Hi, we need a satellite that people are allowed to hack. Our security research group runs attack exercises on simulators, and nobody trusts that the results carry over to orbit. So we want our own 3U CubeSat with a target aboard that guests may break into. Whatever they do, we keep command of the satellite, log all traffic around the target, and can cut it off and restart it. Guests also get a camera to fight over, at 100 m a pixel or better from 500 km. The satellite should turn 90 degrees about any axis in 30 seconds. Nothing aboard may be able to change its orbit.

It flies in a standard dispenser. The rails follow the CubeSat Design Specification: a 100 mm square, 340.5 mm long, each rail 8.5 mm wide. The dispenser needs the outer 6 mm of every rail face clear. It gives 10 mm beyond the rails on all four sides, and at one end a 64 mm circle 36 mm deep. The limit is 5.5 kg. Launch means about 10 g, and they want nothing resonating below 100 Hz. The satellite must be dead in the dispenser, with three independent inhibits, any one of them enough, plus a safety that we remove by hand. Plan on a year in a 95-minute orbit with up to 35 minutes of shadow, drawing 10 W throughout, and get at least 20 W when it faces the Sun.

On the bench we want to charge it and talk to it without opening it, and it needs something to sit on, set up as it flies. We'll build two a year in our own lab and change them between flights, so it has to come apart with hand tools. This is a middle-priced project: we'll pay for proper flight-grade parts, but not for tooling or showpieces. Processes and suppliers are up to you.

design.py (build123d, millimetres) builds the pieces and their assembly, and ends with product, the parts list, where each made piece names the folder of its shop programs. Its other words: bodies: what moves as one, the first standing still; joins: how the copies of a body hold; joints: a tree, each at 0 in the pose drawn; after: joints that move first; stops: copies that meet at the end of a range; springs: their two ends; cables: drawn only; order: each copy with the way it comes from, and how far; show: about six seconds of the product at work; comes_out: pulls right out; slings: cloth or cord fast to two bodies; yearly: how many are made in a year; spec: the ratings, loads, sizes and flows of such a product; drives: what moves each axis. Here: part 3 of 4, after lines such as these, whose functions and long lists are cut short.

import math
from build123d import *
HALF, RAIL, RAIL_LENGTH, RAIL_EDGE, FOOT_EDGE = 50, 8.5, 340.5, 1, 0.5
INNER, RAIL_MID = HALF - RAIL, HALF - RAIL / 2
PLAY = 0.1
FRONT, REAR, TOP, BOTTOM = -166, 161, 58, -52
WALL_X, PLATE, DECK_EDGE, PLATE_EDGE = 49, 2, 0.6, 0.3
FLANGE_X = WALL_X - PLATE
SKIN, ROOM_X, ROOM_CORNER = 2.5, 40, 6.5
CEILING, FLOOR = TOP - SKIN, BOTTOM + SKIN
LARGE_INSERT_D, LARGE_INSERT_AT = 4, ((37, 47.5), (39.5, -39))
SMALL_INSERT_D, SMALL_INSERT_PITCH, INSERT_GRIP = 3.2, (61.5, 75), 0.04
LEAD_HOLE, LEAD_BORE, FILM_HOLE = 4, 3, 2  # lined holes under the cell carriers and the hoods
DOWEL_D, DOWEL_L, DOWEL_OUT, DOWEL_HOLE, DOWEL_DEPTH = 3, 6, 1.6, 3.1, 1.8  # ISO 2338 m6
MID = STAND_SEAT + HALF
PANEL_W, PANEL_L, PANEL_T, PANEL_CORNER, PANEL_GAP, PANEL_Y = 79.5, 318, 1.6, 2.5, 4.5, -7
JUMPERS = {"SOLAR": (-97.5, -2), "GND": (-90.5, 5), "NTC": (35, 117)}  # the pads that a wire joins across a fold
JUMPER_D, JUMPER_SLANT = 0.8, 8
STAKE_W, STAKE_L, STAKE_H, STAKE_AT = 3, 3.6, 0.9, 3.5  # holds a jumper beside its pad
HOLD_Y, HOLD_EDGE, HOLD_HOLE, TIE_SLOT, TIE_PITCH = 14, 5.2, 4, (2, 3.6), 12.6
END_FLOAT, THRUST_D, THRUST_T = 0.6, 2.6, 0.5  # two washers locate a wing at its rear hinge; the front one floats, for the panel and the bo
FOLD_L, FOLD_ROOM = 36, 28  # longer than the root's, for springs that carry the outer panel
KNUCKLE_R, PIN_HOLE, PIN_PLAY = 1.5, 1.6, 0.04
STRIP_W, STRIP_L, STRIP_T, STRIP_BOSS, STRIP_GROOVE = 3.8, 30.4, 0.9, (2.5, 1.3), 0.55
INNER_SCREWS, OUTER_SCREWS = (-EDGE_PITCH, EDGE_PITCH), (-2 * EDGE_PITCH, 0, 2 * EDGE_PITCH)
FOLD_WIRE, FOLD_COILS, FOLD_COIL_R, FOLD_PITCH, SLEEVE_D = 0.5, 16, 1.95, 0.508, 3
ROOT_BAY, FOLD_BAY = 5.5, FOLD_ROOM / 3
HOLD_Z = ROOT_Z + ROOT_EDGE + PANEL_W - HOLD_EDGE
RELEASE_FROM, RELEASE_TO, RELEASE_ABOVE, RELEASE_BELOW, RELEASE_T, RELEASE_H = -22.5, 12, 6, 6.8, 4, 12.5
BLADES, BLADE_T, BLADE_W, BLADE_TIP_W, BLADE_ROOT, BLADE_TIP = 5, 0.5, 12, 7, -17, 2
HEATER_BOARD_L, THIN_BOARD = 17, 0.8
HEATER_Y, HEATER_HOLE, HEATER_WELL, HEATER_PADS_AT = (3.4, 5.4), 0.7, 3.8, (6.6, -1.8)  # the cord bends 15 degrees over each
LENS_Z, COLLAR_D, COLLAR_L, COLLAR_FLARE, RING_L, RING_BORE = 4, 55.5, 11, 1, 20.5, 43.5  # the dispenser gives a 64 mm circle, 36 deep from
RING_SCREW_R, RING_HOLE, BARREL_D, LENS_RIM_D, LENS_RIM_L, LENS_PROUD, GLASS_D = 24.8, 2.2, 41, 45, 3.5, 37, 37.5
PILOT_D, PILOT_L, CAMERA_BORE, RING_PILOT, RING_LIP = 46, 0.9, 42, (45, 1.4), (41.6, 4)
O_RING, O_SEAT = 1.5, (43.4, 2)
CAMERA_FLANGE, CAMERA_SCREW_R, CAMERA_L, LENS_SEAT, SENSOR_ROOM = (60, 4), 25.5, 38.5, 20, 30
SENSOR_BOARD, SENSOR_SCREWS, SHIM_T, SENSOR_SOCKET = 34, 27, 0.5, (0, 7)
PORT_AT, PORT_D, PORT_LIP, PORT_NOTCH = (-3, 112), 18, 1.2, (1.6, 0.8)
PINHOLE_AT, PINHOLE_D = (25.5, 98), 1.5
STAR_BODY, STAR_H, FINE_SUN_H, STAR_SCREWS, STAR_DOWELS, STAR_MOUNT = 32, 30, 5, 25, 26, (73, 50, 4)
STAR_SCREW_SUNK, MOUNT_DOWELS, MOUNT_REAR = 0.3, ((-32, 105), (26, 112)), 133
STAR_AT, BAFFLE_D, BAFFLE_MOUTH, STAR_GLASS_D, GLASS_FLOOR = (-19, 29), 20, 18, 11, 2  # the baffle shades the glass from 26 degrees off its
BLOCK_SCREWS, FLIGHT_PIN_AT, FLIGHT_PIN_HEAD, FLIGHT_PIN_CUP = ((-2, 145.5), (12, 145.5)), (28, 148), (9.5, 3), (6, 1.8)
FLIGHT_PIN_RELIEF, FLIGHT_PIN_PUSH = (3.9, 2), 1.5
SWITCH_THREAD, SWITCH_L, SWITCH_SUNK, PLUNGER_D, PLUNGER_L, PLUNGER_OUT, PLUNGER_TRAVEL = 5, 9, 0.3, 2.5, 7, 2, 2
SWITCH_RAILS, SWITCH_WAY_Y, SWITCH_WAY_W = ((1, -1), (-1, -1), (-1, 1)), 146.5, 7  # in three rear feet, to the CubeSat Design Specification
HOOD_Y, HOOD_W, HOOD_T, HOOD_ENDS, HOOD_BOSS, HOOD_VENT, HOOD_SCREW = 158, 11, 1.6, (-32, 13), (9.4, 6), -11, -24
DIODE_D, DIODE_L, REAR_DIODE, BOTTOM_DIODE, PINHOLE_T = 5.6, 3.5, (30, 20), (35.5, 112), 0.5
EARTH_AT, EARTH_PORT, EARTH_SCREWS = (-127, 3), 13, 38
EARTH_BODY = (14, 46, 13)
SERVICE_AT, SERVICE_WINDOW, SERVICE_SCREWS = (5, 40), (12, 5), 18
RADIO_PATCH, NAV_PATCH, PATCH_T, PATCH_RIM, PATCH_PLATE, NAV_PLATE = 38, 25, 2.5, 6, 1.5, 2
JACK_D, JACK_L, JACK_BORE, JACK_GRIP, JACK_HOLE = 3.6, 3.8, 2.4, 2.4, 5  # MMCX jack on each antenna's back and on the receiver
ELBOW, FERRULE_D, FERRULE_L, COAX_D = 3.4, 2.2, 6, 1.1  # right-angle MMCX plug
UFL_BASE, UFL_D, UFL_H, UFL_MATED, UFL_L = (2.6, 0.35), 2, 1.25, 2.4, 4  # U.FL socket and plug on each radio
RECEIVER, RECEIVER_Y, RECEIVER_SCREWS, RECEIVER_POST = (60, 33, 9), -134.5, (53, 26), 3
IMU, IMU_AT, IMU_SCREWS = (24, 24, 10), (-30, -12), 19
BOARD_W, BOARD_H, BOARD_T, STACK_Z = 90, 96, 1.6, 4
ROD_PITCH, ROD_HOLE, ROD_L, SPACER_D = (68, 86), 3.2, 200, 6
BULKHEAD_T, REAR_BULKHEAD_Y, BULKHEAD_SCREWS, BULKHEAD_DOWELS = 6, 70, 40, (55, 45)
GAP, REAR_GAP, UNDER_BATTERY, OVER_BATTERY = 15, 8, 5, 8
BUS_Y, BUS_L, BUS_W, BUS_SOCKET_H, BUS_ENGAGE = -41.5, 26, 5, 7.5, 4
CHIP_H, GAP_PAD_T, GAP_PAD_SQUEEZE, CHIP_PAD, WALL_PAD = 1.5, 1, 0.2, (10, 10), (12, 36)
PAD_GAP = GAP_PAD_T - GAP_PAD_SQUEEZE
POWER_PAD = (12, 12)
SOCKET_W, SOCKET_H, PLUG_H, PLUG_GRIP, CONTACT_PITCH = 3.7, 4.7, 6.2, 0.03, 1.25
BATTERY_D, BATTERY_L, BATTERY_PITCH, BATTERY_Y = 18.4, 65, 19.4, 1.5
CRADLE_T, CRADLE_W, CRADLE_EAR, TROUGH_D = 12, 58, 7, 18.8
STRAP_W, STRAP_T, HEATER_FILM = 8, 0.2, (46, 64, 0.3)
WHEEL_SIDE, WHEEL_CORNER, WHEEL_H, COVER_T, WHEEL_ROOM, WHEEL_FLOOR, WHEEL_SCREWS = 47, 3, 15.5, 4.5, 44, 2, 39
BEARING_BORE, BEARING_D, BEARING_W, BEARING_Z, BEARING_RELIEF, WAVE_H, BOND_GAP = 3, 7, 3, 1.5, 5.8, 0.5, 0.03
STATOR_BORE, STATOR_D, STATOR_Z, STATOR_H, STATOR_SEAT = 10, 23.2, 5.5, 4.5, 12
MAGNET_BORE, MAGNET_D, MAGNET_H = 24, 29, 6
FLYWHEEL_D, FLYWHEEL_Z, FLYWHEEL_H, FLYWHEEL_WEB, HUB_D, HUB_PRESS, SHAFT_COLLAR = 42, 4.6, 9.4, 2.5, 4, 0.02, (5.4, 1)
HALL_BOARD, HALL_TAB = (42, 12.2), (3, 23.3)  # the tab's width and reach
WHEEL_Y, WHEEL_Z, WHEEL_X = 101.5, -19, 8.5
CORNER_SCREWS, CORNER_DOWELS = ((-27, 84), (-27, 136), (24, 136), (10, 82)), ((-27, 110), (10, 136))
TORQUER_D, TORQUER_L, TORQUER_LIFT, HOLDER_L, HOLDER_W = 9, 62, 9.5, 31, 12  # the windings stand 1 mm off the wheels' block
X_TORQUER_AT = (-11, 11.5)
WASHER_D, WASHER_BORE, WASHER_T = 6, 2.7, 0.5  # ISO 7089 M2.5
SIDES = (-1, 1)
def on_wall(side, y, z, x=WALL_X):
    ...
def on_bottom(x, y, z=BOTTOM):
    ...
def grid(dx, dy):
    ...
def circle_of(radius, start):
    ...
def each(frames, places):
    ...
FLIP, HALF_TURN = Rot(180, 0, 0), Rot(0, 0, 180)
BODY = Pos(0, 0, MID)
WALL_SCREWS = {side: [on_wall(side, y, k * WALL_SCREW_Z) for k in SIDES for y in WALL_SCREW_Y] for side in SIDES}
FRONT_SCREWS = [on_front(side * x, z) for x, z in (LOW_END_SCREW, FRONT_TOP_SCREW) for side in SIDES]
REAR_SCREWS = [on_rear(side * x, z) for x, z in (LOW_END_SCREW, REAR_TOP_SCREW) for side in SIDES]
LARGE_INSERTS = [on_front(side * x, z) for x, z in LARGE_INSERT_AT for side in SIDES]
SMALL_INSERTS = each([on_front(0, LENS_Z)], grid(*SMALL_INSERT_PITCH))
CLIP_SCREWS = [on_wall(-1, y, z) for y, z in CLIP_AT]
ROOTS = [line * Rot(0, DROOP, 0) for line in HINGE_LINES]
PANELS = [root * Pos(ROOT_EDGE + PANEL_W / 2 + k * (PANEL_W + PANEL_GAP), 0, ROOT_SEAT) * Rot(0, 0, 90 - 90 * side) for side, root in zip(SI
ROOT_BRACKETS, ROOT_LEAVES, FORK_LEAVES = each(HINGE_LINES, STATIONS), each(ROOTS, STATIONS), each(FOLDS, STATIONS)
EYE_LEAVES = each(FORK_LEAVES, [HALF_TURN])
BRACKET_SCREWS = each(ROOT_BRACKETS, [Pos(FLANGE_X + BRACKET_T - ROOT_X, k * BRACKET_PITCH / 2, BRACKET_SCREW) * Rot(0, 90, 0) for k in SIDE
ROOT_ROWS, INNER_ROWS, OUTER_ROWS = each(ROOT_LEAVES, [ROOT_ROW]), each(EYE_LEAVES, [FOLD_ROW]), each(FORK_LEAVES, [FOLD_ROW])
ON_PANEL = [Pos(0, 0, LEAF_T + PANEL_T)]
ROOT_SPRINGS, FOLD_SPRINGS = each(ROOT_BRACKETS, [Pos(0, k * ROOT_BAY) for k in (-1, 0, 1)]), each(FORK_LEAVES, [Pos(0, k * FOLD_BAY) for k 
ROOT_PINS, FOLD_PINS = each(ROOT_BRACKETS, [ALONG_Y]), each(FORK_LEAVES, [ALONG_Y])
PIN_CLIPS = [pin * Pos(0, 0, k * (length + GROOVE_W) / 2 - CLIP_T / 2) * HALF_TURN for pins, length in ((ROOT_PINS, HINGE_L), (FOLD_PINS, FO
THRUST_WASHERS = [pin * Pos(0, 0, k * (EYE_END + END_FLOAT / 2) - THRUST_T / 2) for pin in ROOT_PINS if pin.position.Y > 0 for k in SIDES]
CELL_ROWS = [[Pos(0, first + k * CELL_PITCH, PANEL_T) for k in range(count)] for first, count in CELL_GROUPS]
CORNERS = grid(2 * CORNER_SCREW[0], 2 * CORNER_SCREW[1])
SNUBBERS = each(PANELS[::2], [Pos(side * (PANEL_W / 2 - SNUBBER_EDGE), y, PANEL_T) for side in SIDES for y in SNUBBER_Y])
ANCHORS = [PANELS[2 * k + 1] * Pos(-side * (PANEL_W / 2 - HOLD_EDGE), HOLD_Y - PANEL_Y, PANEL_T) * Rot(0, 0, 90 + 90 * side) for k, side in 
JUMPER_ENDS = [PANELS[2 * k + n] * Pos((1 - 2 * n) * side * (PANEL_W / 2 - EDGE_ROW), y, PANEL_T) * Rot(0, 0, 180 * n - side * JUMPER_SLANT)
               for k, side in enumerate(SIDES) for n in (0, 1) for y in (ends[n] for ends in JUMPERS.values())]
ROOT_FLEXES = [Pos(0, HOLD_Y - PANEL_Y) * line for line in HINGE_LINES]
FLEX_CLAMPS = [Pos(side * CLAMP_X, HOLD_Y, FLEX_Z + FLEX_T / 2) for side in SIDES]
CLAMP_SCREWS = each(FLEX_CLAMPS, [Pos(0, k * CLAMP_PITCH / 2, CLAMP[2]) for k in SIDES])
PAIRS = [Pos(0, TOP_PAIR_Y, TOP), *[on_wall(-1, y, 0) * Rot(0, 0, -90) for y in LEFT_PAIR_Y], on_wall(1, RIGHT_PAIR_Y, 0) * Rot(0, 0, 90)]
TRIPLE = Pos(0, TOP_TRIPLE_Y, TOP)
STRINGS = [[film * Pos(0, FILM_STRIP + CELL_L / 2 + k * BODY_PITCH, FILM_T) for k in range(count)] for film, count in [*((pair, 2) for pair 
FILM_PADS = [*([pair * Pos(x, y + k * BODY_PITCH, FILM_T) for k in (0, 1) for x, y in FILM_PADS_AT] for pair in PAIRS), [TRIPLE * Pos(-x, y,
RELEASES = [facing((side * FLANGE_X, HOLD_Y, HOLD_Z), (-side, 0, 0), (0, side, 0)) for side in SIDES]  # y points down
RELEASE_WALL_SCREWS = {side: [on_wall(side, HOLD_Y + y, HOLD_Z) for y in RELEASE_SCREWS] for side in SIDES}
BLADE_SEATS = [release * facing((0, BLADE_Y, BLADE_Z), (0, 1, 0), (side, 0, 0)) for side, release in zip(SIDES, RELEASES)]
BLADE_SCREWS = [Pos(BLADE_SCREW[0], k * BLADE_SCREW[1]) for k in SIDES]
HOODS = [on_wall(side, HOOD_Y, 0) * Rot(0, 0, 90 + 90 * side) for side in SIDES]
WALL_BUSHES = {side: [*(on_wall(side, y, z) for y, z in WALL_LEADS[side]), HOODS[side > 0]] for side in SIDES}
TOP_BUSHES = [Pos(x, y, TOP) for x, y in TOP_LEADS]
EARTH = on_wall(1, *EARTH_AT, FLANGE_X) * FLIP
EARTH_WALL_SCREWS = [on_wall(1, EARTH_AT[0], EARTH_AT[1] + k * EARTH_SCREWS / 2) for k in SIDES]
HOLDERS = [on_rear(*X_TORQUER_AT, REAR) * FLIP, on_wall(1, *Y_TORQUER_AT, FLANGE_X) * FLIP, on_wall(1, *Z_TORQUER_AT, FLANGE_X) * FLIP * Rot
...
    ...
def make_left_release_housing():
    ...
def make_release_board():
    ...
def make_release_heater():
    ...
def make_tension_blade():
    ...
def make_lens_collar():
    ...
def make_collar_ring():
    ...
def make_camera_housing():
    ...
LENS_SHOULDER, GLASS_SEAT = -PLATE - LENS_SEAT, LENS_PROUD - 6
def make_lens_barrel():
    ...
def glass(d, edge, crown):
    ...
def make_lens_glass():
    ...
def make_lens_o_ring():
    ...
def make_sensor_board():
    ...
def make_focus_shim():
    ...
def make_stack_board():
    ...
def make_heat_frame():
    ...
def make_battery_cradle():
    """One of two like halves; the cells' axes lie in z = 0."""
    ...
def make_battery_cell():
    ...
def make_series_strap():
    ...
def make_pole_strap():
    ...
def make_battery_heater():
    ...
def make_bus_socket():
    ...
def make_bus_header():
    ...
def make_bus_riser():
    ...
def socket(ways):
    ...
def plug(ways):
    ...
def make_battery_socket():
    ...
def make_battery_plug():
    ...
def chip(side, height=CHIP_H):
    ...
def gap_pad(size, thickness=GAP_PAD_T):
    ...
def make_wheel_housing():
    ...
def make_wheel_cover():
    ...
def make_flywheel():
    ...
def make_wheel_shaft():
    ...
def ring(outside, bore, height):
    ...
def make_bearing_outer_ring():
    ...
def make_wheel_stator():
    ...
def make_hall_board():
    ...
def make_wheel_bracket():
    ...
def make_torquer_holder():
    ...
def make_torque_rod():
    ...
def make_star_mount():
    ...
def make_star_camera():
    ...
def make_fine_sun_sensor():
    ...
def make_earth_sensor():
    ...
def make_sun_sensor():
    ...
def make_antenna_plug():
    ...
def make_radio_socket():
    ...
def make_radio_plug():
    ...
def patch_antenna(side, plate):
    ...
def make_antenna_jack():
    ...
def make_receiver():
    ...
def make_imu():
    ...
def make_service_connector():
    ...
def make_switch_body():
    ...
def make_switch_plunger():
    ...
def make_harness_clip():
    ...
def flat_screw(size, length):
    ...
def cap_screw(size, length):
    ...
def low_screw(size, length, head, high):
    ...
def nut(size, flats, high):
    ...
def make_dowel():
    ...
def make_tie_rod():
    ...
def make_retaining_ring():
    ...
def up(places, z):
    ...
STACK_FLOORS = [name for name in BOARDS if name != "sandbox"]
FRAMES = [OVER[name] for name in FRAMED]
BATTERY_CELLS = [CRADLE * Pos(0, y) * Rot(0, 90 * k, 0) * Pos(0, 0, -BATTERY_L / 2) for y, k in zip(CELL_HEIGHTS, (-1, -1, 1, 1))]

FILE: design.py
AT = {
    "Top deck": [Pos()], "Bottom deck": [Pos()], "Left wall": [Pos()], "Right wall": [Pos()], "Front plate": [Pos()], "Rear plate": [Pos()],
    "Stand": [BODY.inverse()], "Service block": [Pos()], "Wheel bracket": [Pos()],
    "Wall screw": WALL_SCREWS[-1] + WALL_SCREWS[1], "End screw": FRONT_SCREWS + REAR_SCREWS,
    "Large insert": up(LARGE_INSERTS, -PLATE), "Small insert": up(SMALL_INSERTS, -PLATE),
    "Block screw": [Pos(x, y, BLOCK_FLOOR) for x, y in BLOCK_SCREWS], "Flight pin": [Pos(*FLIGHT_PIN_AT, BLOCK_FLOOR)],
    "Sun hood": HOODS, "Hood screw": each(HOODS, [Pos(0, HOOD_SCREW, HOOD_T)]), "Hood nut": each(HOODS, [Pos(0, HOOD_SCREW, -PLATE) * FLIP]),
    "Sun sensor": DIODES, "Earth sensor": [EARTH], "Unit screw": HOLDER_WALL_SCREWS + EARTH_WALL_SCREWS,
    "Lead bush": up([*WALL_BUSHES[-1], *WALL_BUSHES[1], *TOP_BUSHES], -SKIN), "Harness clip": each(up(CLIP_SCREWS, -PLATE), [FLIP]),
    "Fitting screw": RELEASE_WALL_SCREWS[-1] + RELEASE_WALL_SCREWS[1] + CLIP_SCREWS + SERVICE_WALL_SCREWS,
    "Service connector": [SERVICE], "Switch body": SWITCHES, "Switch plunger": [*SWITCHES[:3], SWITCHES[3] * Pos(0, 0, -FLIGHT_PIN_PUSH)],
    "Radio antenna": RADIO_PATCHES, "Navigation antenna": [NAV_ANTENNA], "Antenna screw": up(RADIO_PATCH_SCREWS, PATCH_PLATE) + up(NAV_PATCH_SCREWS, NAV_PLATE),
    "Radio antenna jack": RADIO_PATCHES, "Navigation antenna jack": [NAV_ANTENNA], "Antenna plug": JACKS, "Radio socket": COAX_PORTS, "Radio plug": COAX_PLUGS,
    "Navigation receiver": [RECEIVER_PLACE], "Receiver screw": each(up([RECEIVER_PLACE], BOARD_T), grid(*RECEIVER_SCREWS)),
    "Inertial sensor": [BULKHEADS[1] * Pos(*IMU_AT, BULKHEAD_T)], "Inertial sensor screw": up(each(BULKHEADS[1:], IMU_HOLES), 2),
    # Wings
    "Panel": PANELS, "Wing cell": each(PANELS, CELL_ROWS[0] + CELL_ROWS[1]),
    "Start link": each(PANELS, [row[0] for row in CELL_ROWS]), "Cell link": each(PANELS, CELL_ROWS[0][:-1] + CELL_ROWS[1][:-1]), "End link": each(PANELS, [row[-1] for row in CELL_ROWS]),
    "Corner pad": each(PANELS, CORNERS), "Corner screw": up(each(PANELS, CORNERS), PANEL_T), "Cord anchor": ANCHORS,
    "Cord stud": up(ANCHORS, STRIP_T), "Anchor collar": up(ANCHORS, -PANEL_T), "Snubber": SNUBBERS, "Wire stake": each(JUMPER_ENDS, [Pos(0, STAKE_AT)]),
    "Root bracket": ROOT_BRACKETS, "Bracket screw": BRACKET_SCREWS, "Root leaf": ROOT_LEAVES, "Eye leaf": EYE_LEAVES, "Fork leaf": FORK_LEAVES,
    "Root nut strip": each(ROOT_ROWS, ON_PANEL), "Inner nut strip": each(INNER_ROWS, ON_PANEL), "Outer nut strip": each(OUTER_ROWS, ON_PANEL),
    "Inner leaf screw": each([row for rows in zip(ROOT_ROWS, INNER_ROWS) for row in rows], [Pos(0, y) * FLIP for y in INNER_SCREWS]),
    "Outer leaf screw": each(OUTER_ROWS, [Pos(0, y) * FLIP for y in OUTER_SCREWS]),
    "Hinge pin": ROOT_PINS, "Thrust washer": THRUST_WASHERS, "Fold pin": FOLD_PINS, "Retaining ring": PIN_CLIPS, "Spring sleeve": up(FOLD_PINS, 2 * PLAY - FOLD_ROOM / 2),
    "Root spring": ROOT_SPRINGS, "Fold spring": FOLD_SPRINGS, "Mirrored fold spring": each(FORK_LEAVES, [Pos(0, FOLD_BAY)]), "Root flex": ROOT_FLEXES,
    "Flex clamp": FLEX_CLAMPS, "Clamp screw": CLAMP_SCREWS,
    "Pair carrier": PAIRS, "Triple carrier": [TRIPLE], "Body cell": sum(STRINGS, []), "Carrier pad": sum(FILM_PADS, []),
    "First body link": [cells[0] for cells in STRINGS[:-1]], "Body link": [cells[1] for cells in STRINGS[:-1]], "Mirrored first link": STRINGS[-1][:1], "Mirrored body link": STRINGS[-1][1:],
    "Left release housing": RELEASES[:1], "Right release housing": RELEASES[1:], "Cord guide": each(RELEASES, [FLIP]), "Release board": up(RELEASES, RELEASE_T),
    "Release heater": each(up(RELEASES, RELEASE_T + THIN_BOARD), [Pos(0, y) for y in HEATER_Y]),
    "Tension blade": each(BLADE_SEATS, [Pos(0, 0, k * BLADE_T) for k in range(BLADES)]), "Blade screw": each(up(BLADE_SEATS, BLADES * BLADE_T), BLADE_SCREWS),
    # Camera
    "Lens collar": [LENS_FRONT], "Collar ring": up([LENS_FRONT], COLLAR_L), "Ring screw": each(up([LENS_FRONT], COLLAR_L + RING_L - 2), circle_of(RING_SCREW_R, 45)),
    "Lens O-ring": up([LENS_FRONT], COLLAR_L - RING_PILOT[1] - PLAY - O_SEAT[1] / 2), "Lens barrel": [LENS_FRONT], "Lens glass": up([LENS_FRONT], GLASS_SEAT),
    "Camera housing": [CAMERA], "Camera screw": each(up([CAMERA], CAMERA_FLANGE[1]), circle_of(CAMERA_SCREW_R, 0)), "Focus shim": up([CAMERA], CAMERA_L),
    "Sensor board": [SENSOR], "Image sensor": up([SENSOR], BOARD_T), "Sensor screw": each([SENSOR * FLIP], grid(SENSOR_SCREWS, SENSOR_SCREWS)),
    # Stack
    "Rear bulkhead": BULKHEADS[:1], "Front bulkhead": BULKHEADS[1:], "Deck screw": each(BULKHEADS[:1], BULKHEAD_FEET),
    "Slot washer": each(BULKHEADS[1:], BULKHEAD_FEET), "Slot screw": up(each(BULKHEADS[1:], BULKHEAD_FEET), WASHER_T),
    "Dowel": up(each(BULKHEADS, LOW_PINS + HIGH_PINS) + MOUNT_PINS, DOWEL_OUT - DOWEL_L) + [Pos(x, y, BOTTOM) for x, y in CORNER_DOWELS],
    "Tie rod": each(up(BULKHEADS[:1], ROD_L), RODS), "Rod nut": each(up(BULKHEADS[1:], BULKHEAD_T), RODS),
    "Spacer 15": each([OVER[name] for name in ("attitude", "rear radio", "front radio", "flight")], RODS),
    "Spacer 8": each([BULKHEADS[0] * Pos(0, 0, BULKHEAD_T), CRADLE * Pos(0, 0, CRADLE_T)], RODS), "Spacer 5": each([OVER["battery"]], RODS),
    "Attitude board": [LEVEL["attitude"]], "Radio board": [LEVEL["rear radio"], LEVEL["front radio"]], "Battery board": [LEVEL["battery"]], "Power board": [LEVEL["power"]],
    "Flight computer": [LEVEL["flight"]], "Firewall board": [LEVEL["firewall"]], "Monitor board": [LEVEL["monitor"]], "Sandbox computer": [LEVEL["sandbox"]],
    "Bus socket": [OVER[name] * Pos(0, BUS_Y) for name in STACK_FLOORS], "Bus riser": [LEVEL["power"] * Pos(0, BUS_Y)],
    "Bus header": [LEVEL[name] * Pos(0, BUS_Y) for name in BOARDS[1:] if name != "power"],
    "Heat frame": FRAMES, "Gap pad": up(FRAMES[:3], CHIP_H), "Power pad": FRAMES[3:], "Processor": FRAMES[:1], "Gate array": FRAMES[1:2], "Payload processor": FRAMES[2:3],
    "Wall pad": each(FRAMES, [Pos(side * (FLANGE_X - PAD_GAP), 0, GAP / 2) * Rot(0, 90 * side, 0) for side in SIDES]),
    **{f"{half} {ways}": [socket_place(name) for name in names] for ways, names in BY_SIZE.items() for half in ("Socket", "Plug")},
    "Battery socket": [BATTERY_PORT], "Battery plug": [BATTERY_PORT],
    "Battery cradle": [CRADLE, CRADLE * Rot(0, 180, 0)], "Battery cell": BATTERY_CELLS,
    "Series strap": [CRADLE * Pos(-BATTERY_L / 2, BATTERY_Y) * Rot(0, -90, 0)],
    "Pole strap": [CRADLE * Pos(BATTERY_L / 2, BATTERY_Y + k * BATTERY_PITCH) * Rot(0, 90, 0) for k in SIDES],
    "Battery heater": [CRADLE * Pos(0, BATTERY_Y, -CRADLE_T) * FLIP],
    # Attitude control
    "Wheel housing": WHEELS, "Wheel cover": up(WHEELS, WHEEL_H), "Flywheel": WHEELS, "Wheel shaft": WHEELS, "Hall board": up(WHEELS, WHEEL_FLOOR),
    "Wheel stator": up(WHEELS, STATOR_Z), "Wheel rotor": up(WHEELS, FLYWHEEL_Z), "Bearing outer ring": BEARINGS, "Bearing inner ring": BEARINGS,
    "Wave washer": up(WHEELS, WHEEL_H + BEARING_W), "Cover screw": each(each(WHEELS, [WHEEL_HEAD]), COVER_CORNERS), "Wheel screw": each(each(WHEELS, [WHEEL_HEAD]), MOUNT_CORNERS),
    "Bracket foot screw": [on_bottom(x, y) for x, y in CORNER_SCREWS], "Torquer holder": HOLDERS, "Torque rod": up(HOLDERS, TORQUER_LIFT),
    "Star camera mount": [PORT], "Port screw": PORT_SCREWS, "Star camera": [STAR], "Star camera glass": up([STAR], GLASS_FLOOR), "Fine Sun sensor": [PORT], "Fine Sun sensor glass": up([PORT], GLASS_FLOOR),
    "Star camera screw": each(up([STAR, PORT], STAR_MOUNT[2] - STAR_SCREW_SUNK), grid(STAR_SCREWS, STAR_SCREWS)),
}


def placed(name, piece):
    return [BODY * place * piece for place in AT[name]]


if __name__ == "__main__":
    stack_board = make_stack_board()
    assembly = Compound(children=[
        *placed("Stand", make_stand()),  # Stand
        *placed("Bottom deck", make_bottom_deck()),  # Bottom deck
        *placed("Top deck", make_top_deck()),  # Top deck
        *placed("Left wall", make_left_wall()),  # Left wall
        *placed("Right wall", make_right_wall()),  # Right wall
        *placed("Front plate", make_front_plate()),  # Front plate
        *placed("Rear plate", make_rear_plate()),  # Rear plate
        *placed("Wall screw", flat_screw(2, 6)),  # Wall screw
        *placed("End screw", flat_screw(2.5, 8)),  # End screw
        *placed("Large insert", ring(LARGE_INSERT_D + INSERT_GRIP, 3, PLATE)),  # Large insert
        *placed("Small insert", ring(SMALL_INSERT_D + INSERT_GRIP, 2, PLATE)),  # Small insert
        *placed("Service block", make_service_block()),  # Service block
        *placed("Block screw", low_screw(2, 8, 3.5, 1.1)),  # Block screw
        *placed("Flight pin", make_flight_pin()),  # Flight pin
        *placed("Sun hood", make_sun_hood()),  # Sun hood
        *placed("Hood screw", flat_screw(2.5, 6)),  # Hood screw
        *placed("Hood nut", nut(2.5, 5, 2)),  # Hood nut
        *placed("Sun sensor", make_sun_sensor()),  # Sun sensor
        *placed("Earth sensor", make_earth_sensor()),  # Earth sensor
        *placed("Unit screw", flat_screw(3, 6)),  # Unit screw
        *placed("Lead bush", ring(LEAD_HOLE - 0.05, LEAD_BORE, SKIN)),  # Lead bush
        *placed("Harness clip", make_harness_clip()),  # Harness clip
        *placed("Fitting screw", flat_screw(2, 6)),  # Fitting screw
        *placed("Service connector", make_service_connector()),  # Service connector
        *placed("Switch body", make_switch_body()),  # Switch body
        *placed("Switch plunger", make_switch_plunger()),  # Switch plunger
        *placed("Radio antenna", patch_antenna(RADIO_PATCH, PATCH_PLATE)),  # Radio antenna
        *placed("Navigation antenna", patch_antenna(NAV_PATCH, NAV_PLATE)),  # Navigation antenna
        *placed("Antenna screw", cap_screw(2, 4)),  # Antenna screw
        *placed("Radio antenna jack", make_antenna_jack()),  # Radio antenna jack
        *placed("Navigation antenna jack", make_antenna_jack()),  # Navigation antenna jack
        *placed("Antenna plug", make_antenna_plug()),  # Antenna plug
        *placed("Radio socket", make_radio_socket()),  # Radio socket
        *placed("Radio plug", make_radio_plug()),  # Radio plug
        *placed("Navigation receiver", make_receiver()),  # Navigation receiver
        *placed("Receiver screw", cap_screw(2.5, 6)),  # Receiver screw
        *placed("Inertial sensor", make_imu()),  # Inertial sensor
        *placed("Inertial sensor screw", cap_screw(2, 6)),  # Inertial sensor screw
        *placed("Panel", make_panel()),  # Panel
        *placed("Wing cell", make_wing_cell()),  # Wing cell
        *placed("Start link", make_start_link()),  # Start link
        *placed("Cell link", make_cell_link()),  # Cell link
        *placed("End link", make_end_link()),  # End link
        *placed("Corner pad", make_corner_pad()),  # Corner pad
        *placed("Corner screw", low_screw(1.6, 2, 3.5, STRIP_T - PLAY)),  # Corner screw
        *placed("Cord anchor", make_cord_anchor()),  # Cord anchor
        *placed("Cord stud", make_cord_stud()),  # Cord stud
        *placed("Anchor collar", make_anchor_collar()),  # Anchor collar
        *placed("Snubber", make_snubber()),  # Snubber
        *placed("Wire stake", make_wire_stake()),  # Wire stake
        *placed("Root bracket", make_root_bracket()),  # Root bracket
        *placed("Bracket screw", low_screw(2, 6, 3.5, 1.1)),  # Bracket screw
        *placed("Root leaf", make_root_leaf()),  # Root leaf
        *placed("Eye leaf", make_eye_leaf()),  # Eye leaf
        *placed("Fork leaf", make_fork_leaf()),  # Fork leaf
        *placed("Root nut strip", make_root_strip()),  # Root nut strip
        *placed("Inner nut strip", make_inner_strip()),  # Inner nut strip
        *placed("Outer nut strip", make_outer_strip()),  # Outer nut strip
        *placed("Inner leaf screw", low_screw(1.6, 3, 2.8, 0.5)),  # Inner leaf screw
        *placed("Outer leaf screw", low_screw(1.6, 3, 2.8, 0.5)),  # Outer leaf screw
        *placed("Hinge pin", make_hinge_pin()),  # Hinge pin
        *placed("Thrust washer", ring(THRUST_D, PIN_HOLE, THRUST_T)),  # Thrust washer
        *placed("Fold pin", make_fold_pin()),  # Fold pin
        *placed("Spring sleeve", ring(SLEEVE_D, PIN_HOLE, FOLD_ROOM - 4 * PLAY)),  # Spring sleeve
        *placed("Retaining ring", make_retaining_ring()),  # Retaining ring
        *placed("Root spring", make_root_spring()),  # Root spring
        *placed("Fold spring", make_fold_spring()),  # Fold spring
        *placed("Mirrored fold spring", make_mirrored_fold_spring()),  # Mirrored fold spring
        *placed("Root flex", make_root_flex()),  # Root flex
        *placed("Flex clamp", make_flex_clamp()),  # Flex clamp
        *placed("Clamp screw", low_screw(2, 6, 3.5, 1.1)),  # Clamp screw
        *placed("Pair carrier", make_pair_carrier()),  # Pair carrier
        *placed("Triple carrier", make_triple_carrier()),  # Triple carrier
        *placed("Body cell", make_body_cell()),  # Body cell
        *placed("Carrier pad", make_carrier_pad()),  # Carrier pad
        *placed("First body link", make_first_body_link()),  # First body link
        *placed("Body link", make_body_link()),  # Body link
        *placed("Mirrored first link", make_first_body_link(-1)),  # Mirrored first link
        *placed("Mirrored body link", make_body_link(-1)),  # Mirrored body link
        *placed("Left release housing", make_left_release_housing()),  # Left release housing
        *placed("Right release housing", make_right_release_housing()),  # Right release housing
        *placed("Cord guide", make_cord_guide()),  # Cord guide
        *placed("Release board", make_release_board()),  # Release board
        *placed("Release heater", make_release_heater()),  # Release heater
        *placed("Tension blade", make_tension_blade()),  # Tension blade
        *placed("Blade screw", low_screw(2, 8, 3.5, 1.1)),  # Blade screw
        *placed("Lens collar", make_lens_collar()),  # Lens collar
        *placed("Collar ring", make_collar_ring()),  # Collar ring
        *placed("Ring screw", cap_screw(2, 25)),  # Ring screw
        *placed("Lens O-ring", make_lens_o_ring()),  # Lens O-ring
        *placed("Lens barrel", make_lens_barrel()),  # Lens barrel
        *placed("Lens glass", make_lens_glass()),  # Lens glass
        *placed("Camera housing", make_camera_housing()),  # Camera housing
        *placed("Camera screw", cap_screw(2.5, 12)),  # Camera screw
        *placed("Focus shim", make_focus_shim()),  # Focus shim
        *placed("Sensor board", make_sensor_board()),  # Sensor board
        *placed("Image sensor", chip(11.4, 2)),  # Image sensor
        *placed("Sensor screw", cap_screw(2, 6)),  # Sensor screw
        *placed("Rear bulkhead", make_rear_bulkhead()),  # Rear bulkhead
        *placed("Front bulkhead", make_front_bulkhead()),  # Front bulkhead
        *placed("Deck screw", flat_screw(2.5, 8)),  # Deck screw
        *placed("Slot washer", ring(WASHER_D, WASHER_BORE, WASHER_T)),  # Slot washer
        *placed("Slot screw", cap_screw(2.5, 8)),  # Slot screw
        *placed("Dowel", make_dowel()),  # Dowel
        *placed("Tie rod", make_tie_rod()),  # Tie rod
        *placed("Rod nut", nut(3, 5.5, 4)),  # Rod nut
        *placed("Spacer 15", ring(SPACER_D, ROD_HOLE, GAP)),  # Spacer 15
        *placed("Spacer 8", ring(SPACER_D, ROD_HOLE, REAR_GAP)),  # Spacer 8
        *placed("Spacer 5", ring(SPACER_D, ROD_HOLE, UNDER_BATTERY)),  # Spacer 5
        *placed("Attitude board", stack_board),  # Attitude board
        *placed("Radio board", stack_board),  # Radio board
        *placed("Battery board", stack_board),  # Battery board
        *placed("Power board", stack_board),  # Power board
        *placed("Flight computer", stack_board),  # Flight computer
        *placed("Firewall board", stack_board),  # Firewall board
        *placed("Monitor board", stack_board),  # Monitor board
        *placed("Sandbox computer", stack_board),  # Sandbox computer
        *placed("Bus socket", make_bus_socket()),  # Bus socket
        *placed("Bus header", make_bus_header()),  # Bus header
        *placed("Bus riser", make_bus_riser()),  # Bus riser
        *placed("Heat frame", make_heat_frame()),  # Heat frame
        *placed("Gap pad", gap_pad(CHIP_PAD)),  # Gap pad
        *placed("Power pad", gap_pad(POWER_PAD, CHIP_H + GAP_PAD_T)),  # Power pad
        *placed("Wall pad", gap_pad(WALL_PAD)),  # Wall pad
        *placed("Processor", chip(10)),  # Processor
        *placed("Gate array", chip(20)),  # Gate array
        *placed("Payload processor", chip(14)),  # Payload processor
        *placed("Socket 2", socket(2)),  # Socket 2
        *placed("Plug 2", plug(2)),  # Plug 2
        *placed("Socket 3", socket(3)),  # Socket 3
        *placed("Plug 3", plug(3)),  # Plug 3
        *placed("Socket 4", socket(4)),  # Socket 4
        *placed("Plug 4", plug(4)),  # Plug 4
        *placed("Socket 5", socket(5)),  # Socket 5

        *placed("Plug 5", plug(5)),  # Plug 5
        *placed("Socket 7", socket(7)),  # Socket 7
        *placed("Plug 7", plug(7)),  # Plug 7
        *placed("Socket 8", socket(8)),  # Socket 8
        *placed("Plug 8", plug(8)),  # Plug 8
        *placed("Socket 15", socket(15)),  # Socket 15
        *placed("Plug 15", plug(15)),  # Plug 15
        *placed("Battery socket", make_battery_socket()),  # Battery socket
        *placed("Battery plug", make_battery_plug()),  # Battery plug
        *placed("Battery cradle", make_battery_cradle()),  # Battery cradle
        *placed("Battery cell", make_battery_cell()),  # Battery cell
        *placed("Series strap", make_series_strap()),  # Series strap
        *placed("Pole strap", make_pole_strap()),  # Pole strap
        *placed("Battery heater", make_battery_heater()),  # Battery heater
        *placed("Wheel bracket", make_wheel_bracket()),  # Wheel bracket
        *placed("Bracket foot screw", flat_screw(2.5, 6)),  # Bracket foot screw
        *placed("Wheel housing", make_wheel_housing()),  # Wheel housing
        *placed("Wheel cover", make_wheel_cover()),  # Wheel cover
        *placed("Flywheel", make_flywheel()),  # Flywheel
        *placed("Wheel shaft", make_wheel_shaft()),  # Wheel shaft
        *placed("Hall board", make_hall_board()),  # Hall board
        *placed("Wheel stator", make_wheel_stator()),  # Wheel stator
        *placed("Wheel rotor", ring(MAGNET_D, MAGNET_BORE, MAGNET_H)),  # Wheel rotor
        *placed("Bearing outer ring", make_bearing_outer_ring()),  # Bearing outer ring
        *placed("Bearing inner ring", ring(4.3, BEARING_BORE, BEARING_W)),  # Bearing inner ring
        *placed("Wave washer", ring(BEARING_D - 0.2, BEARING_RELIEF, WAVE_H)),  # Wave washer
        *placed("Cover screw", cap_screw(2.5, 8)),  # Cover screw
        *placed("Wheel screw", cap_screw(2.5, 20)),  # Wheel screw
        *placed("Torquer holder", make_torquer_holder()),  # Torquer holder
        *placed("Torque rod", make_torque_rod()),  # Torque rod
        *placed("Star camera mount", make_star_mount()),  # Star camera mount
        *placed("Star camera", make_star_camera()),  # Star camera
        *placed("Star camera glass", glass(STAR_GLASS_D, 1.5, 2.2)),  # Star camera glass
        *placed("Fine Sun sensor", make_fine_sun_sensor()),  # Fine Sun sensor
        *placed("Fine Sun sensor glass", glass(STAR_GLASS_D, 1.5, 2.2)),  # Fine Sun sensor glass
        *placed("Port screw", flat_screw(2.5, 6)),  # Port screw
        *placed("Star camera screw", flat_screw(2.5, 8)),  # Star camera screw
    ])


# Names, points and ways for the product's description

def all_of(name):
    return [f"{name}-{k + 1}" for k in range(len(AT[name]))]


def share(name, part, parts):
    """The copies that belong to one of several like groups."""
    size = len(AT[name]) // parts
    return all_of(name)[part * size:(part + 1) * size]


def place_of(copy):
    name, number = copy.rsplit("-", 1)
    return AT[name][int(number) - 1]


def numbers(vector):
    return [round(v, 4) + 0 for v in vector]


def spot(place, point=(0, 0, 0)):
    return numbers((BODY * place * Pos(point)).position)


def way(place, direction=(0, 0, 1)):
    return numbers((place * Pos(direction)).position - place.position)


def pairs(ones, others, how):
    return [[one, others[k * len(others) // len(ones)], how] for k, one in enumerate(ones)]


def put(copies, direction=(0, 0, 1), travel=30):
    """Steps that bring copies in from a direction of their own."""
    steps = {}
    for copy in [copies] if isinstance(copies, str) else copies:
        steps.setdefault(tuple(way(place_of(copy), direction)), []).append(copy)
    return [{"put": some, "from": list(along), "travel": travel} for along, some in steps.items()]


def first(*copies):
    return [{"put": list(copies)}]


def group(name, *steps):
    return [{"group": name, "steps": sum(steps, [])}]


def bring(name, direction, travel):
    return [{"put": [f"@{name}"], "from": list(direction), "travel": travel}]


DOWN, OUT, IN, AFT = (0, 0, -1), (1, 0, 0), (-1, 0, 0), (0, 1, 0)
SIDE_NAMES, AXES = ("left", "right"), ("x", "y", "z")
PANEL_PARTS = ("Panel", "Wing cell", "Start link", "Cell link", "End link", "Corner pad", "Corner screw", "Wire stake")
BOARD_COPY = {"attitude": "Attitude board-1", "rear radio": "Radio board-1", "battery": "Battery board-1", "power": "Power board-1", "front radio": "Radio board-2",
              "flight": "Flight computer-1", "firewall": "Firewall board-1", "monitor": "Monitor board-1", "sandbox": "Sandbox computer-1", "sensor": "Sensor board-1"}
SOCKET_COPY = {name: copy for ways, names in BY_SIZE.items() for name, copy in zip(names, all_of(f"Socket {ways}"))}
PLUG_COPY = {name: copy.replace("Socket", "Plug") for name, copy in SOCKET_COPY.items()}
HEADER_COPY = {**dict(zip([name for name in BOARDS[1:] if name != "power"], all_of("Bus header"))), "power": "Bus riser-1"}
CHIPS = ("Processor-1", "Gate array-1", "Payload processor-1")
ON_BOARD = {name: [SOCKET_COPY[s] for s in SOCKETS if SOCKETS[s][0] == name] for name in BOARD_COPY}
for _name, _copy in [*zip(STACK_FLOORS, all_of("Bus socket")), *HEADER_COPY.items(), *zip(PAYLOAD, CHIPS), ("sensor", "Image sensor-1"), ("battery", "Battery socket-1"),
                     ("rear radio", "Radio socket-1"), ("front radio", "Radio socket-2")]:
    ON_BOARD[_name].append(_copy)
CARRIERS = [*all_of("Pair carrier"), "Triple carrier-1"]
ON_CARRIER = {  # the carrier of each copy
    "Body cell": [carrier for carrier, cells in zip(CARRIERS, STRINGS) for _ in cells], "First body link": CARRIERS[:-1], "Body link": CARRIERS[:-1],
    "Mirrored first link": CARRIERS[-1:], "Mirrored body link": 2 * CARRIERS[-1:], "Carrier pad": [carrier for carrier, pads in zip(CARRIERS, FILM_PADS) for _ in pads],
}
HOUSINGS, DOWELS, BUSHES = [f"{name.title()} release housing-1" for name in SIDE_NAMES], all_of("Dowel"), all_of("Lead bush")


def inner_body(k):
    carried = ("Root leaf", "Eye leaf", "Root nut strip", "Inner nut strip", "Inner leaf screw", "Snubber", "Fold pin", "Spring sleeve", "Fold spring", "Mirrored fold spring")
    return [*(copy for name in PANEL_PARTS for copy in share(name, 2 * k, 4)), *(copy for name in carried for copy in share(name, k, 2)), *share("Retaining ring", 2 + k, 4)]


def outer_body(k):
    carried = ("Fork leaf", "Outer nut strip", "Outer leaf screw", "Cord anchor", "Cord stud", "Anchor collar")
    return [*(copy for name in PANEL_PARTS for copy in share(name, 2 * k + 1, 4)), *(copy for name in carried for copy in share(name, k, 2))]


# Order of assembly

def panel_steps(k):
    wing = k // 2
    fittings = put(f"Cord anchor-{wing + 1}") + put(f"Anchor collar-{wing + 1}", DOWN) + put(f"Cord stud-{wing + 1}", DOWN) if k % 2 else put(share("Snubber", wing, 2), travel=10)
    return group(f"panel {k + 1}", first(f"Panel-{k + 1}"), *(put(share(name, k, 4), travel=10) for name in PANEL_PARTS[1:5]), put(share("Corner pad", k, 4), DOWN, 10), put(share("Corner screw", k, 4), travel=10), fittings)


def hinge_steps(k):
    n = k + 1
    washers = put(share("Thrust washer", k // 2, 2), FORWARD, 15) if ROOT_PINS[k].position.Y > 0 else []
    return [
        *group(f"root hinge {n}", first(f"Root bracket-{n}"), put(f"Root leaf-{n}", OUT, 15), *(put(spring, travel=15) for spring in share("Root spring", k, 4)),
               washers, put(f"Hinge pin-{n}", travel=40), put(share("Retaining ring", k, 8), AFT, 5)),
        *group(f"fold springs {n}", first(f"Spring sleeve-{n}"), *(put(spring, AFT, 35) for spring in [*share("Fold spring", k, 4), f"Mirrored fold spring-{n}"])),
        *group(f"fold hinge {n}", first(f"Eye leaf-{n}"), put(f"Fork leaf-{n}", OUT, 15), bring(f"fold springs {n}", way(FORK_LEAVES[k]), 15),
               put(f"Fold pin-{n}", travel=45), put(share("Retaining ring", 4 + k, 8), AFT, 5)),
    ]


def wing_steps(k):
    """The flex is soldered to the panel and spliced to its lead and plug on the bench."""
    hinges, out = (2 * k, 2 * k + 1), way(ROOTS[k], OUT)
    back = [-v for v in out]
    return panel_steps(2 * k) + panel_steps(2 * k + 1) + hinge_steps(2 * k) + hinge_steps(2 * k + 1) + group(
        f"{SIDE_NAMES[k]} wing", first(f"@panel {2 * k + 1}"), *(bring(f"root hinge {h + 1}", back, 20) + bring(f"fold hinge {h + 1}", out, 20) for h in hinges), bring(f"panel {2 * k + 2}", out, 20),
        *(put(share(name, k, 2), travel=10) for name in ("Root nut strip", "Inner nut strip", "Outer nut strip", "Inner leaf screw", "Outer leaf screw")),
        [{"put": share("Wire stake", k, 2), "in_place": "poured"}], put(f"Root flex-{k + 1}", DOWN, 20), put(f"Flex clamp-{k + 1}", travel=10))


def board_steps(name):
    headers = [copy for copy in ON_BOARD[name] if copy in HEADER_COPY.values()]
    return group(f"{name} board", first(BOARD_COPY[name]), put([copy for copy in ON_BOARD[name] if copy not in headers], travel=10), put(headers, DOWN, 10))


def plug_steps(lift, *names):
    """Plugs that come in through the nearer open side, and go home by their lift."""
    return [{"put": [PLUG_COPY[name]], "path": [way(socket_place(name), (0, 0, lift)), [math.copysign(60, SOCKETS[name][1]), 0, 0]]} for name in names]


def coax_steps(*plugs):
    """The coaxial plugs come in the same way."""
    return [{"put": [copy], "path": [way(place_of(copy), (0, 0, JACK_GRIP + 0.6)), [math.copysign(60, place_of(copy).position.X), 0, 0]]} for copy in plugs]


def wheel_steps(k):
    def bearing(n):
        return [{"put": [f"Bearing outer ring-{2 * k + n}", f"Bearing inner ring-{2 * k + n}"], "from": way(WHEELS[k]), "travel": 20}]

    rotor = group(f"rotor {AXES[k]}", first(f"Flywheel-{k + 1}"), put(f"Wheel shaft-{k + 1}", DOWN), put(f"Wheel rotor-{k + 1}", DOWN))
    return rotor + group(
        f"wheel {AXES[k]}", first(f"Wheel housing-{k + 1}"), put(f"Hall board-{k + 1}"), put(f"Wheel stator-{k + 1}"), bearing(1), bring(f"rotor {AXES[k]}", way(WHEELS[k]), 25),
        bearing(2), put(f"Wave washer-{k + 1}"), put(f"Wheel cover-{k + 1}"), put(share("Cover screw", k, 3)))


def cell_steps(*carriers):
    steps = put(carriers, travel=10)
    for name, under in ON_CARRIER.items():
        steps += [{"put": [copy for copy, on in zip(all_of(name), under) if on == carrier], "from": way(place_of(carrier)), "travel": 10} for carrier in carriers if carrier in under]
    return steps


def torquer_steps(k):
    return put(f"Torquer holder-{k}") + put(share("Unit screw", k - 1, 4)) + put(f"Torque rod-{k}", OUT if k != 3 else IN, 70)


def wall_steps(k, *fittings):
    n, wall = k + 1, f"{SIDE_NAMES[k].title()} wall-1"
    release = group(f"{SIDE_NAMES[k]} release", first(HOUSINGS[k]), put(f"Cord guide-{n}"), put(f"Release board-{n}"), put(share("Release heater", k, 2)),
                    *(put(blade, travel=10) for blade in share("Tension blade", k, 2)), put(share("Blade screw", k, 2)))
    return release + group(
        f"{SIDE_NAMES[k]} side", first(wall), put(BUSHES[3 * k:3 + 2 * k]), bring(f"{SIDE_NAMES[k]} release", way(RELEASES[k]), 15), put(all_of("Fitting screw")[3 * k:3 * n]),
        put(f"Sun hood-{n}"), put(f"Hood screw-{n}"), put(f"Hood nut-{n}"), put(f"Sun sensor-{n}"), *fittings)


def close_wall(k):
    """A wall's lower edge is set on the rail behind the root hinges, and the wall is swung shut."""
    side = SIDES[k]
    return [{**bring(f"{SIDE_NAMES[k]} side", (side, 0, 1), 60)[0], "turn": {"at": spot(on_wall(side, 0, PLAY - INNER)), "axis": [0, side, 0], "angle": 20}}]


def switch_steps(*which):
    return [{"put": [f"Switch body-{k}", f"Switch plunger-{k}"], "from": way(SWITCHES[k - 1]), "travel": 20} for k in which]


FORWARD, UP = (0, -1, 0), (0, 0, 1)
SPACERS = {"attitude": share("Spacer 8", 0, 2), "power": share("Spacer 8", 1, 2), **{name: share("Spacer 15", k, 4) for k, name in enumerate(("rear radio", "battery", "flight", "firewall"))}}
CHIP_PADS = [*all_of("Gap pad"), "Power pad-1"]
THROUGH_BULKHEAD, OUT_OF_SOCKET = 16, 4


def level_steps(name):
    steps = put(all_of("Spacer 5"), travel=ROD_L) + bring("battery", FORWARD, ROD_L) if name == "power" else []
    steps += put(SPACERS.get(name, []), travel=ROD_L) + bring(f"{name} board", FORWARD, ROD_L)
    if name in FRAMED:
        k = FRAMED.index(name)
        steps += put(CHIP_PADS[k]) + put(f"Heat frame-{k + 1}", travel=ROD_L) + put(share("Wall pad", k, len(FRAMED)))
    return steps


ORDER = sum([
    *(board_steps(name) for name in BOARD_COPY), *(wheel_steps(k) for k in range(3)), wing_steps(0), wing_steps(1),
    group("battery", first("Battery cradle-1"), [{"put": all_of("Battery cell"), "from": FORWARD, "travel": 25}], put("Battery cradle-2", DOWN), put(["Series strap-1", *all_of("Pole strap")]), put("Battery heater-1")),
    group("front foot", first("Front bulkhead-1"), put(DOWELS[4:8]), put("Inertial sensor-1"), put(all_of("Inertial sensor screw"))),
    group("stack", first("Rear bulkhead-1"), put(DOWELS[:4]), put(all_of("Tie rod")), *(level_steps(name) for name in BOARDS), bring("front foot", FORWARD, 30), put(all_of("Rod nut"))),
    group("wheel block", first("Wheel bracket-1"), bring("wheel y", FORWARD, 70), put(share("Wheel screw", 1, 3)), bring("wheel x", OUT, 70), put(share("Wheel screw", 0, 3)), bring("wheel z", UP, 60), put(share("Wheel screw", 2, 3))),
    group("star unit", first("Star camera mount-1"), put(DOWELS[8:10]), put(["Fine Sun sensor-1", "Fine Sun sensor glass-1"], DOWN, 50), put(["Star camera-1", "Star camera glass-1"], DOWN, 50), put(all_of("Star camera screw"))),
    group("top", first("Top deck-1"), put(BUSHES[5:7]), put("Sun sensor-5", DOWN), bring("star unit", DOWN, 30), put(all_of("Port screw")), switch_steps(3, 4),
          put("Service block-1"), put(all_of("Block screw")), put("Flight pin-1"), cell_steps("Pair carrier-1", "Triple carrier-1")),
    group("front", first("Front plate-1"), put(all_of("Large insert") + all_of("Small insert")), put("Lens collar-1"), put("Camera housing-1"), put(all_of("Camera screw")), put("Lens O-ring-1"), put("Collar ring-1"),
          put(all_of("Ring screw")), put(["Lens barrel-1", "Lens glass-1"], travel=70), put("Focus shim-1"), bring("sensor board", AFT, 20), put(all_of("Sensor screw")), put(PLUG_COPY["sensor"])),
    group("rear", first("Rear plate-1"), put("Service connector-1", DOWN), put(all_of("Fitting screw")[8:]), put("Sun sensor-3"), torquer_steps(1),
          put(["Radio antenna-2", "Radio antenna jack-2"]), put(["Navigation antenna-1", "Navigation antenna jack-1"]), put(all_of("Antenna screw")[4:])),
    wall_steps(0, put(all_of("Harness clip")), put(all_of("Fitting screw")[6:8]), cell_steps("Pair carrier-2", "Pair carrier-3")),
    wall_steps(1, put("Earth sensor-1"), put(share("Unit screw", 3, 4)), torquer_steps(2), torquer_steps(3), cell_steps("Pair carrier-4")),
    first("Bottom deck-1"), put(DOWELS[10:]), switch_steps(1, 2), put("Navigation receiver-1"), put(all_of("Receiver screw")), put("Sun sensor-4"),
    put(["Radio antenna-1", "Radio antenna jack-1"]), put(all_of("Antenna screw")[:4]), put(["Antenna plug-1", "Antenna plug-4"], travel=70),
    bring("stack", UP, 60), put(all_of("Deck screw")), put(all_of("Slot washer")), put(all_of("Slot screw")), bring("wheel block", UP, 110), put(all_of("Bracket foot screw")),
    plug_steps(THROUGH_BULKHEAD, "wheel x", "wheel y", "wheel z", "sun bottom"), plug_steps(OUT_OF_SOCKET, "receiver", "heater", "left switch", "right switch"), coax_steps("Radio plug-1", "Radio plug-2"),
    bring("top", UP, 60), plug_steps(THROUGH_BULKHEAD, "sun top", "fine sun", "star camera"), plug_steps(OUT_OF_SOCKET, "upper switch", "pin switch", "top pair", "top triple"),
    bring("rear", AFT, 40), put(share("End screw", 1, 2)), plug_steps(THROUGH_BULKHEAD, "service", "sun rear", "torquer x"), coax_steps("Antenna plug-2", "Antenna plug-3"),
    bring("left wing", IN, 40), bring("right wing", OUT, 40), put(all_of("Bracket screw")),
    [{"put": [copy], "path": [[0, 0, 8], [math.copysign(60, place_of(copy).position.X), 0, 0]]} for copy in all_of("Clamp screw")], plug_steps(OUT_OF_SOCKET, "left wing", "right wing"),
    # Each wall stands off on the slack of its leads while they are plugged in; the battery is plugged in last.
    plug_steps(THROUGH_BULKHEAD, "sun left"), plug_steps(OUT_OF_SOCKET, "front left cells", "rear left cells", "left release"), close_wall(0),
    plug_steps(THROUGH_BULKHEAD, "sun right", "torquer y", "torquer z"), plug_steps(OUT_OF_SOCKET, "right cells", "right release"),
    [{"put": ["Battery plug-1"], "path": [[0, -6, 0], [60, 0, 0]]}], close_wall(1), put(all_of("Wall screw")),
    put([PLUG_COPY[name] for name in ("imu", "earth sensor", "camera")], travel=80), bring("front", FORWARD, 70), put(share("End screw", 0, 2)),
    put("Stand-1", DOWN, 40),  # the satellite is lowered onto its stand
], [])


# Harness, laid out in the body's coordinates

def lead(d, finish, *corners):
    """A cable through corners, bent at three and a third diameters."""
    points = [Vector(corner) + Vector(0, 0, MID) for corner in corners]
    ways = [(b - a).normalized() for a, b in zip(points, points[1:])]
    through = [(points[0], ways[0])]
    for point, before, after in zip(points[1:], ways, ways[1:]):
        tangent = 3.3 * d * math.tan(math.radians(before.get_angle(after)) / 2)
        through += [(point - before * tangent, before), (point + after * tangent, after)]
    through.append((points[-1], ways[-1]))
    spaced = [through[0], *(b for a, b in zip(through, through[1:]) if (b[0] - a[0]).dot(b[1]) > 0.2)]
    return {"d": d, "finish": finish, "through": [["bus", numbers(point), numbers(along)] for point, along in spaced]}


def to_plug(name, d, *corners, run=7):
    """A lead that ends in the plug of this socket, straight for its last run."""
    return lead(d, "white plastic", *corners, *((socket_place(name) * Pos(0, 0, PLUG_H + z)).position for z in (run, 0)))


def wheel_lead(k):
    return (WHEELS[k] * Pos(HALL_BOARD[0] / 2 + 0.3, 0, WHEEL_FLOOR + THIN_BOARD + 1.1)).position


def coax_end(plug):
    """Where a coaxial lead leaves its plug, and its first corner."""
    reach, height = (FERRULE_L, JACK_L + ELBOW / 2) if plug.startswith("Antenna") else (UFL_L, (UFL_H + UFL_MATED) / 2)
    return [(place_of(plug) * Pos(reach + run, 0, height)).position for run in (0, COAX_RUN)]


def coax(one, other, *corners):
    return lead(COAX_D, "grey plastic", *coax_end(one), *corners, *reversed(coax_end(other)))


def jumper(k, n):
    """A wire across a fold, from its pad through its stake on each panel; slanted, so that it twists and hardly bends."""
    inner, outer = (JUMPER_ENDS[(2 * k + panel) * len(JUMPERS) + n] for panel in (0, 1))
    free = STAKE_AT + STAKE_L / 2
    points = [("inner", inner, 0, AFT), ("inner", inner, free, AFT), ("outer", outer, free, FORWARD), ("outer", outer, 0, FORWARD)]
    return {"d": JUMPER_D, "finish": "white plastic", "through": [[f"{SIDE_NAMES[k]} {body}", spot(end, (0, y, JUMPER_D / 2)), way(end, along)] for body, end, y, along in points]}


def board_y(name):
    return OVER[name].position.Y


def socket_z(name):
    return socket_place(name).position.Z


def round_the_edge(name, d, side, *corners, y):
    """A lead that follows its corners to the lane between boards and wall, and turns in at y to its plug in the battery's bay."""
    run = abs(y - socket_place(name).position.Y) - PLUG_H
    return to_plug(name, d, *((side * x, *rest) for x, *rest in corners), (side * LANE_X, y, socket_z(name)), run=run)


def string_lead(name, side, y, z, aft, low, turn):
    loop = [(LANE_X, y + aft, z)] if aft else []
    return round_the_edge(name, 0.8, side, (WALL_X, y, z), (LANE_X, y, z), *loop, (LANE_X, y + aft, low), (LANE_X, turn, low), y=turn)


def release_lead(name, side):
    y, z = HOLD_Y + side * HEATER_PADS_AT[0], HOLD_Z - HEATER_PADS_AT[1]
    past = [(36, PAST_BLADES, z)] if side < 0 else []
    return round_the_edge(name, 1, side, (RELEASE_X, y, z), (36, y, z), *past, (36, PAST_BLADES, 18.5), (36, 3, 18.5), (LANE_X, 3, 18.5), y=3)


def top_lead(name, side, x, y):
    return to_plug(name, 1, (x, y, TOP), (x, y, CEILING_LANE_Z), *((side * 38.7, *yz) for yz in ((18.5, CEILING_LANE_Z), (18.5, 15.5), (3.5, 15.5))), run=7.1)


def from_rail(k):
    """A switch's lead, through its rail's bore and up or down out of the pocket."""
    return [(RAIL_MID, SWITCH_BACK, k * RAIL_MID), (RAIL_MID, SWITCH_WAY_Y, k * RAIL_MID), (RAIL_MID, SWITCH_WAY_Y, k * SIDE_LANE_Z)]


LANE_X, LANE_Z, SIDE_LANE_Z, CEILING_LANE_Z, FLOOR_LANE_Z = RAIL_MID, CEILING - 6, 32, CEILING - 1.8, FLOOR + 3.2
CRADLE_Y, STRAP_X, PACK_Z = CRADLE.position.Y, BATTERY_L / 2 + STRAP_T, STACK_Z + BATTERY_Y
FLIGHT_DIVE, COAX_Z, COAX_RUN = board_y("flight") - PLUG_H - 5, -26, 5
RELEASE_X, PAST_BLADES = FLANGE_X - RELEASE_T - THIN_BOARD, HOLD_Y + HEATER_PADS_AT[0]
SWITCH_BACK, SWITCH_TURN, BEHIND_BATTERY = RAIL_LENGTH / 2 - SWITCH_SUNK - SWITCH_L, 16.5, 30
BEHIND_WHEELS, IN_BULKHEAD = REAR + PLATE - JACK_L - ELBOW / 2, BULKHEADS[1].position.Y - BULKHEAD_T / 2

# Rails: SOLAR, 16.8 V, 0.85 A from each wing, through its fold jumpers, its root flex and a diode to the solar switch and two 1.8 A chargers on the power board; the body cells join it through a step-up.
# PACK, 7.2 V 5.6 Ah, by the battery's plug through a 5 A fuse, the protector (trips at 7.7 A in, 15 A out), the flight pin's transistor and the charge switch on the battery board, and by the stack bus from the chargers.
# Outside 0 to 38 C the charge switch opens: the cells take no charge, but still give current, and the chargers go on feeding the loads and the battery's heater.
# VBAT, 7.2 V 4 A, is PACK behind two transistors in series (leads "left switch" and "right switch"); a third opens the cells' return and the solar switch (lead "upper switch").
# Any one of these three stops every drive, radio and heater; the flight pin (lead "pin switch") cuts off the cells, the Sun and the ground feed.
# +5V, 1 A, from the flight computer, which can switch it off: star camera and receiver. PAY, 7.2 V, fused at 1.1 A and switched by the flight computer: firewall, monitor, sandbox.
# +3V3, 0.5 A, from a converter on each board: its chips, and the Hall, Sun, Earth, inertial and image sensors.
# Under 6.3 V the +5V converter and the attitude board drop out by themselves, until 6.9 V; the 0.5 W that remain leave 2.3 W of the chargers' trickle for a flat pack.
# Wheel motors x, y, z (0.8 A peak) and their Hall sensors: three STSPIN233 on the attitude board, leads "wheel x", "wheel y", "wheel z".
# Torque rods (0.15 A): three DRV8837 on the attitude board, leads "torquer x", "torquer y", "torquer z". Five Sun sensors, the fine one and the star camera: its inputs, by their own leads. It carries the gyroscope and the magnetometer.
# Release heaters (two a wing, 0.33 A each): BURN, fused at 1.5 A, and four transistors on the power board, leads "left release" and "right release".
# Battery heater (0.4 A), its three thermistors and the pack's middle tap: battery board, lead "heater". Service connector: flight bus, and a 16 V ground feed, fused at 0.75 A on the attitude board, which joins SOLAR through a diode.
# Receiver: flight computer. Camera, inertial and Earth sensors: sandbox computer. Antennas: coaxial leads from the radios and the receiver, plugged in from inside before the walls go on.
CABLES = [
    to_plug("wheel x", 2, wheel_lead(0), (wheel_lead(0).X, WHEEL_Y, 10), (-28.5, 88, 10), run=10),
    to_plug("wheel y", 2, wheel_lead(1), (0, wheel_lead(1).Y, 13), (0, 96, 13), run=16),
    to_plug("wheel z", 2, wheel_lead(2), (38.5, WHEEL_Y, wheel_lead(2).Z), (38.5, WHEEL_Y, -22), (23, WHEEL_Y, -22), (23, WHEEL_Y, 13), run=12),
    to_plug("torquer x", 1, (-38, REAR - TORQUER_LIFT - TORQUER_D / 2, X_TORQUER_AT[1]), (-38, 140, X_TORQUER_AT[1]), (-38, 128, 22), (-38, 95, 22), run=20),
    to_plug("torquer y", 1, (37.5, 99, -9), (37.5, 99, 5), (37.5, 122, 5), (37.5, 122, 13), (37.5, 106, 13), run=29),
    to_plug("torquer z", 1, (37.5, 92, 29.5), (37.5, 120, 29.5), (29, 120, 29.5), (29, 84, 29.5), run=8),
    to_plug("sun left", 1, (-WALL_X - 0.5, HOOD_Y, 0), (-43.5, HOOD_Y, 0), (-43.5, 140, 0), (-43.5, 140, -16), (-43.5, 105, -16), (-43.5, 105, 27), run=17),
    to_plug("sun right", 1, (WALL_X + 0.5, HOOD_Y, 0), (43, HOOD_Y, 0), (43, 103, 0), (43, 103, 26), (18, 108, 26), run=12),
    to_plug("sun rear", 1, (REAR_DIODE[0], REAR + PLATE - DIODE_L, REAR_DIODE[1]), (REAR_DIODE[0], 142, REAR_DIODE[1]), (17, 142, 12), (17, 125, 12), run=40),
    to_plug("sun bottom", 1, (*BOTTOM_DIODE, BOTTOM + DIODE_L), (*BOTTOM_DIODE, -21.5), (27.5, BOTTOM_DIODE[1], -21.5), (27.5, BOTTOM_DIODE[1], 22), run=32),
    to_plug("sun top", 1, (*PINHOLE_AT, TOP - PINHOLE_T - DIODE_L), (*PINHOLE_AT, 38), (PINHOLE_AT[0], 86, 38), (5.5, 86, 38), run=17.8),
    to_plug("fine sun", 1, *((x, y, CEILING - STAR_MOUNT[2] - FINE_SUN_H / 2) for x, y in ((PORT_AT[0], PORT_AT[1] - STAR_BODY / 2), (PORT_AT[0], 90))), (PORT_AT[0], 90, 40), run=15),
    to_plug("star camera", 1.2, (-11, STAR.position.Y - STAR_H, 30), (-11, 92, 30), (-11, 92, 40), (-19, 92, 40), run=23.8),
    to_plug("service", 1.4, (SERVICE_AT[0], REAR - 5, SERVICE_AT[1]), (SERVICE_AT[0], 137, SERVICE_AT[1]), (SERVICE_AT[0], 137, 22), (SERVICE_AT[0], 94, 22), run=14),
    to_plug("camera", 2, (socket_place("sensor") * Pos(0, 0, PLUG_H)).position, *((x, IN_BULKHEAD, z) for x, z in ((0, socket_z("sensor")), (32, socket_z("sensor")), (32, 33), (8, 33))), run=11.8),
    to_plug("imu", 1.2, (-24, -122, 4), (-24, -122, 34), (-20, -110, 34), run=9.4),
    to_plug("earth sensor", 1.2, (40, EARTH_AT[0], EARTH_AT[1] + EARTH_BODY[1] / 2), (40, EARTH_AT[0], 33), (20, EARTH_AT[0], 33), run=22),
    to_plug("receiver", 1.2, (-11, RECEIVER_Y + RECEIVER[1] / 2 - 2, -43), (-11, -106, -43), (-11, -99, FLOOR_LANE_Z), (-17, -80, FLOOR_LANE_Z), (-17, FLIGHT_DIVE, FLOOR_LANE_Z), (-17, FLIGHT_DIVE, socket_z("receiver")), run=5),
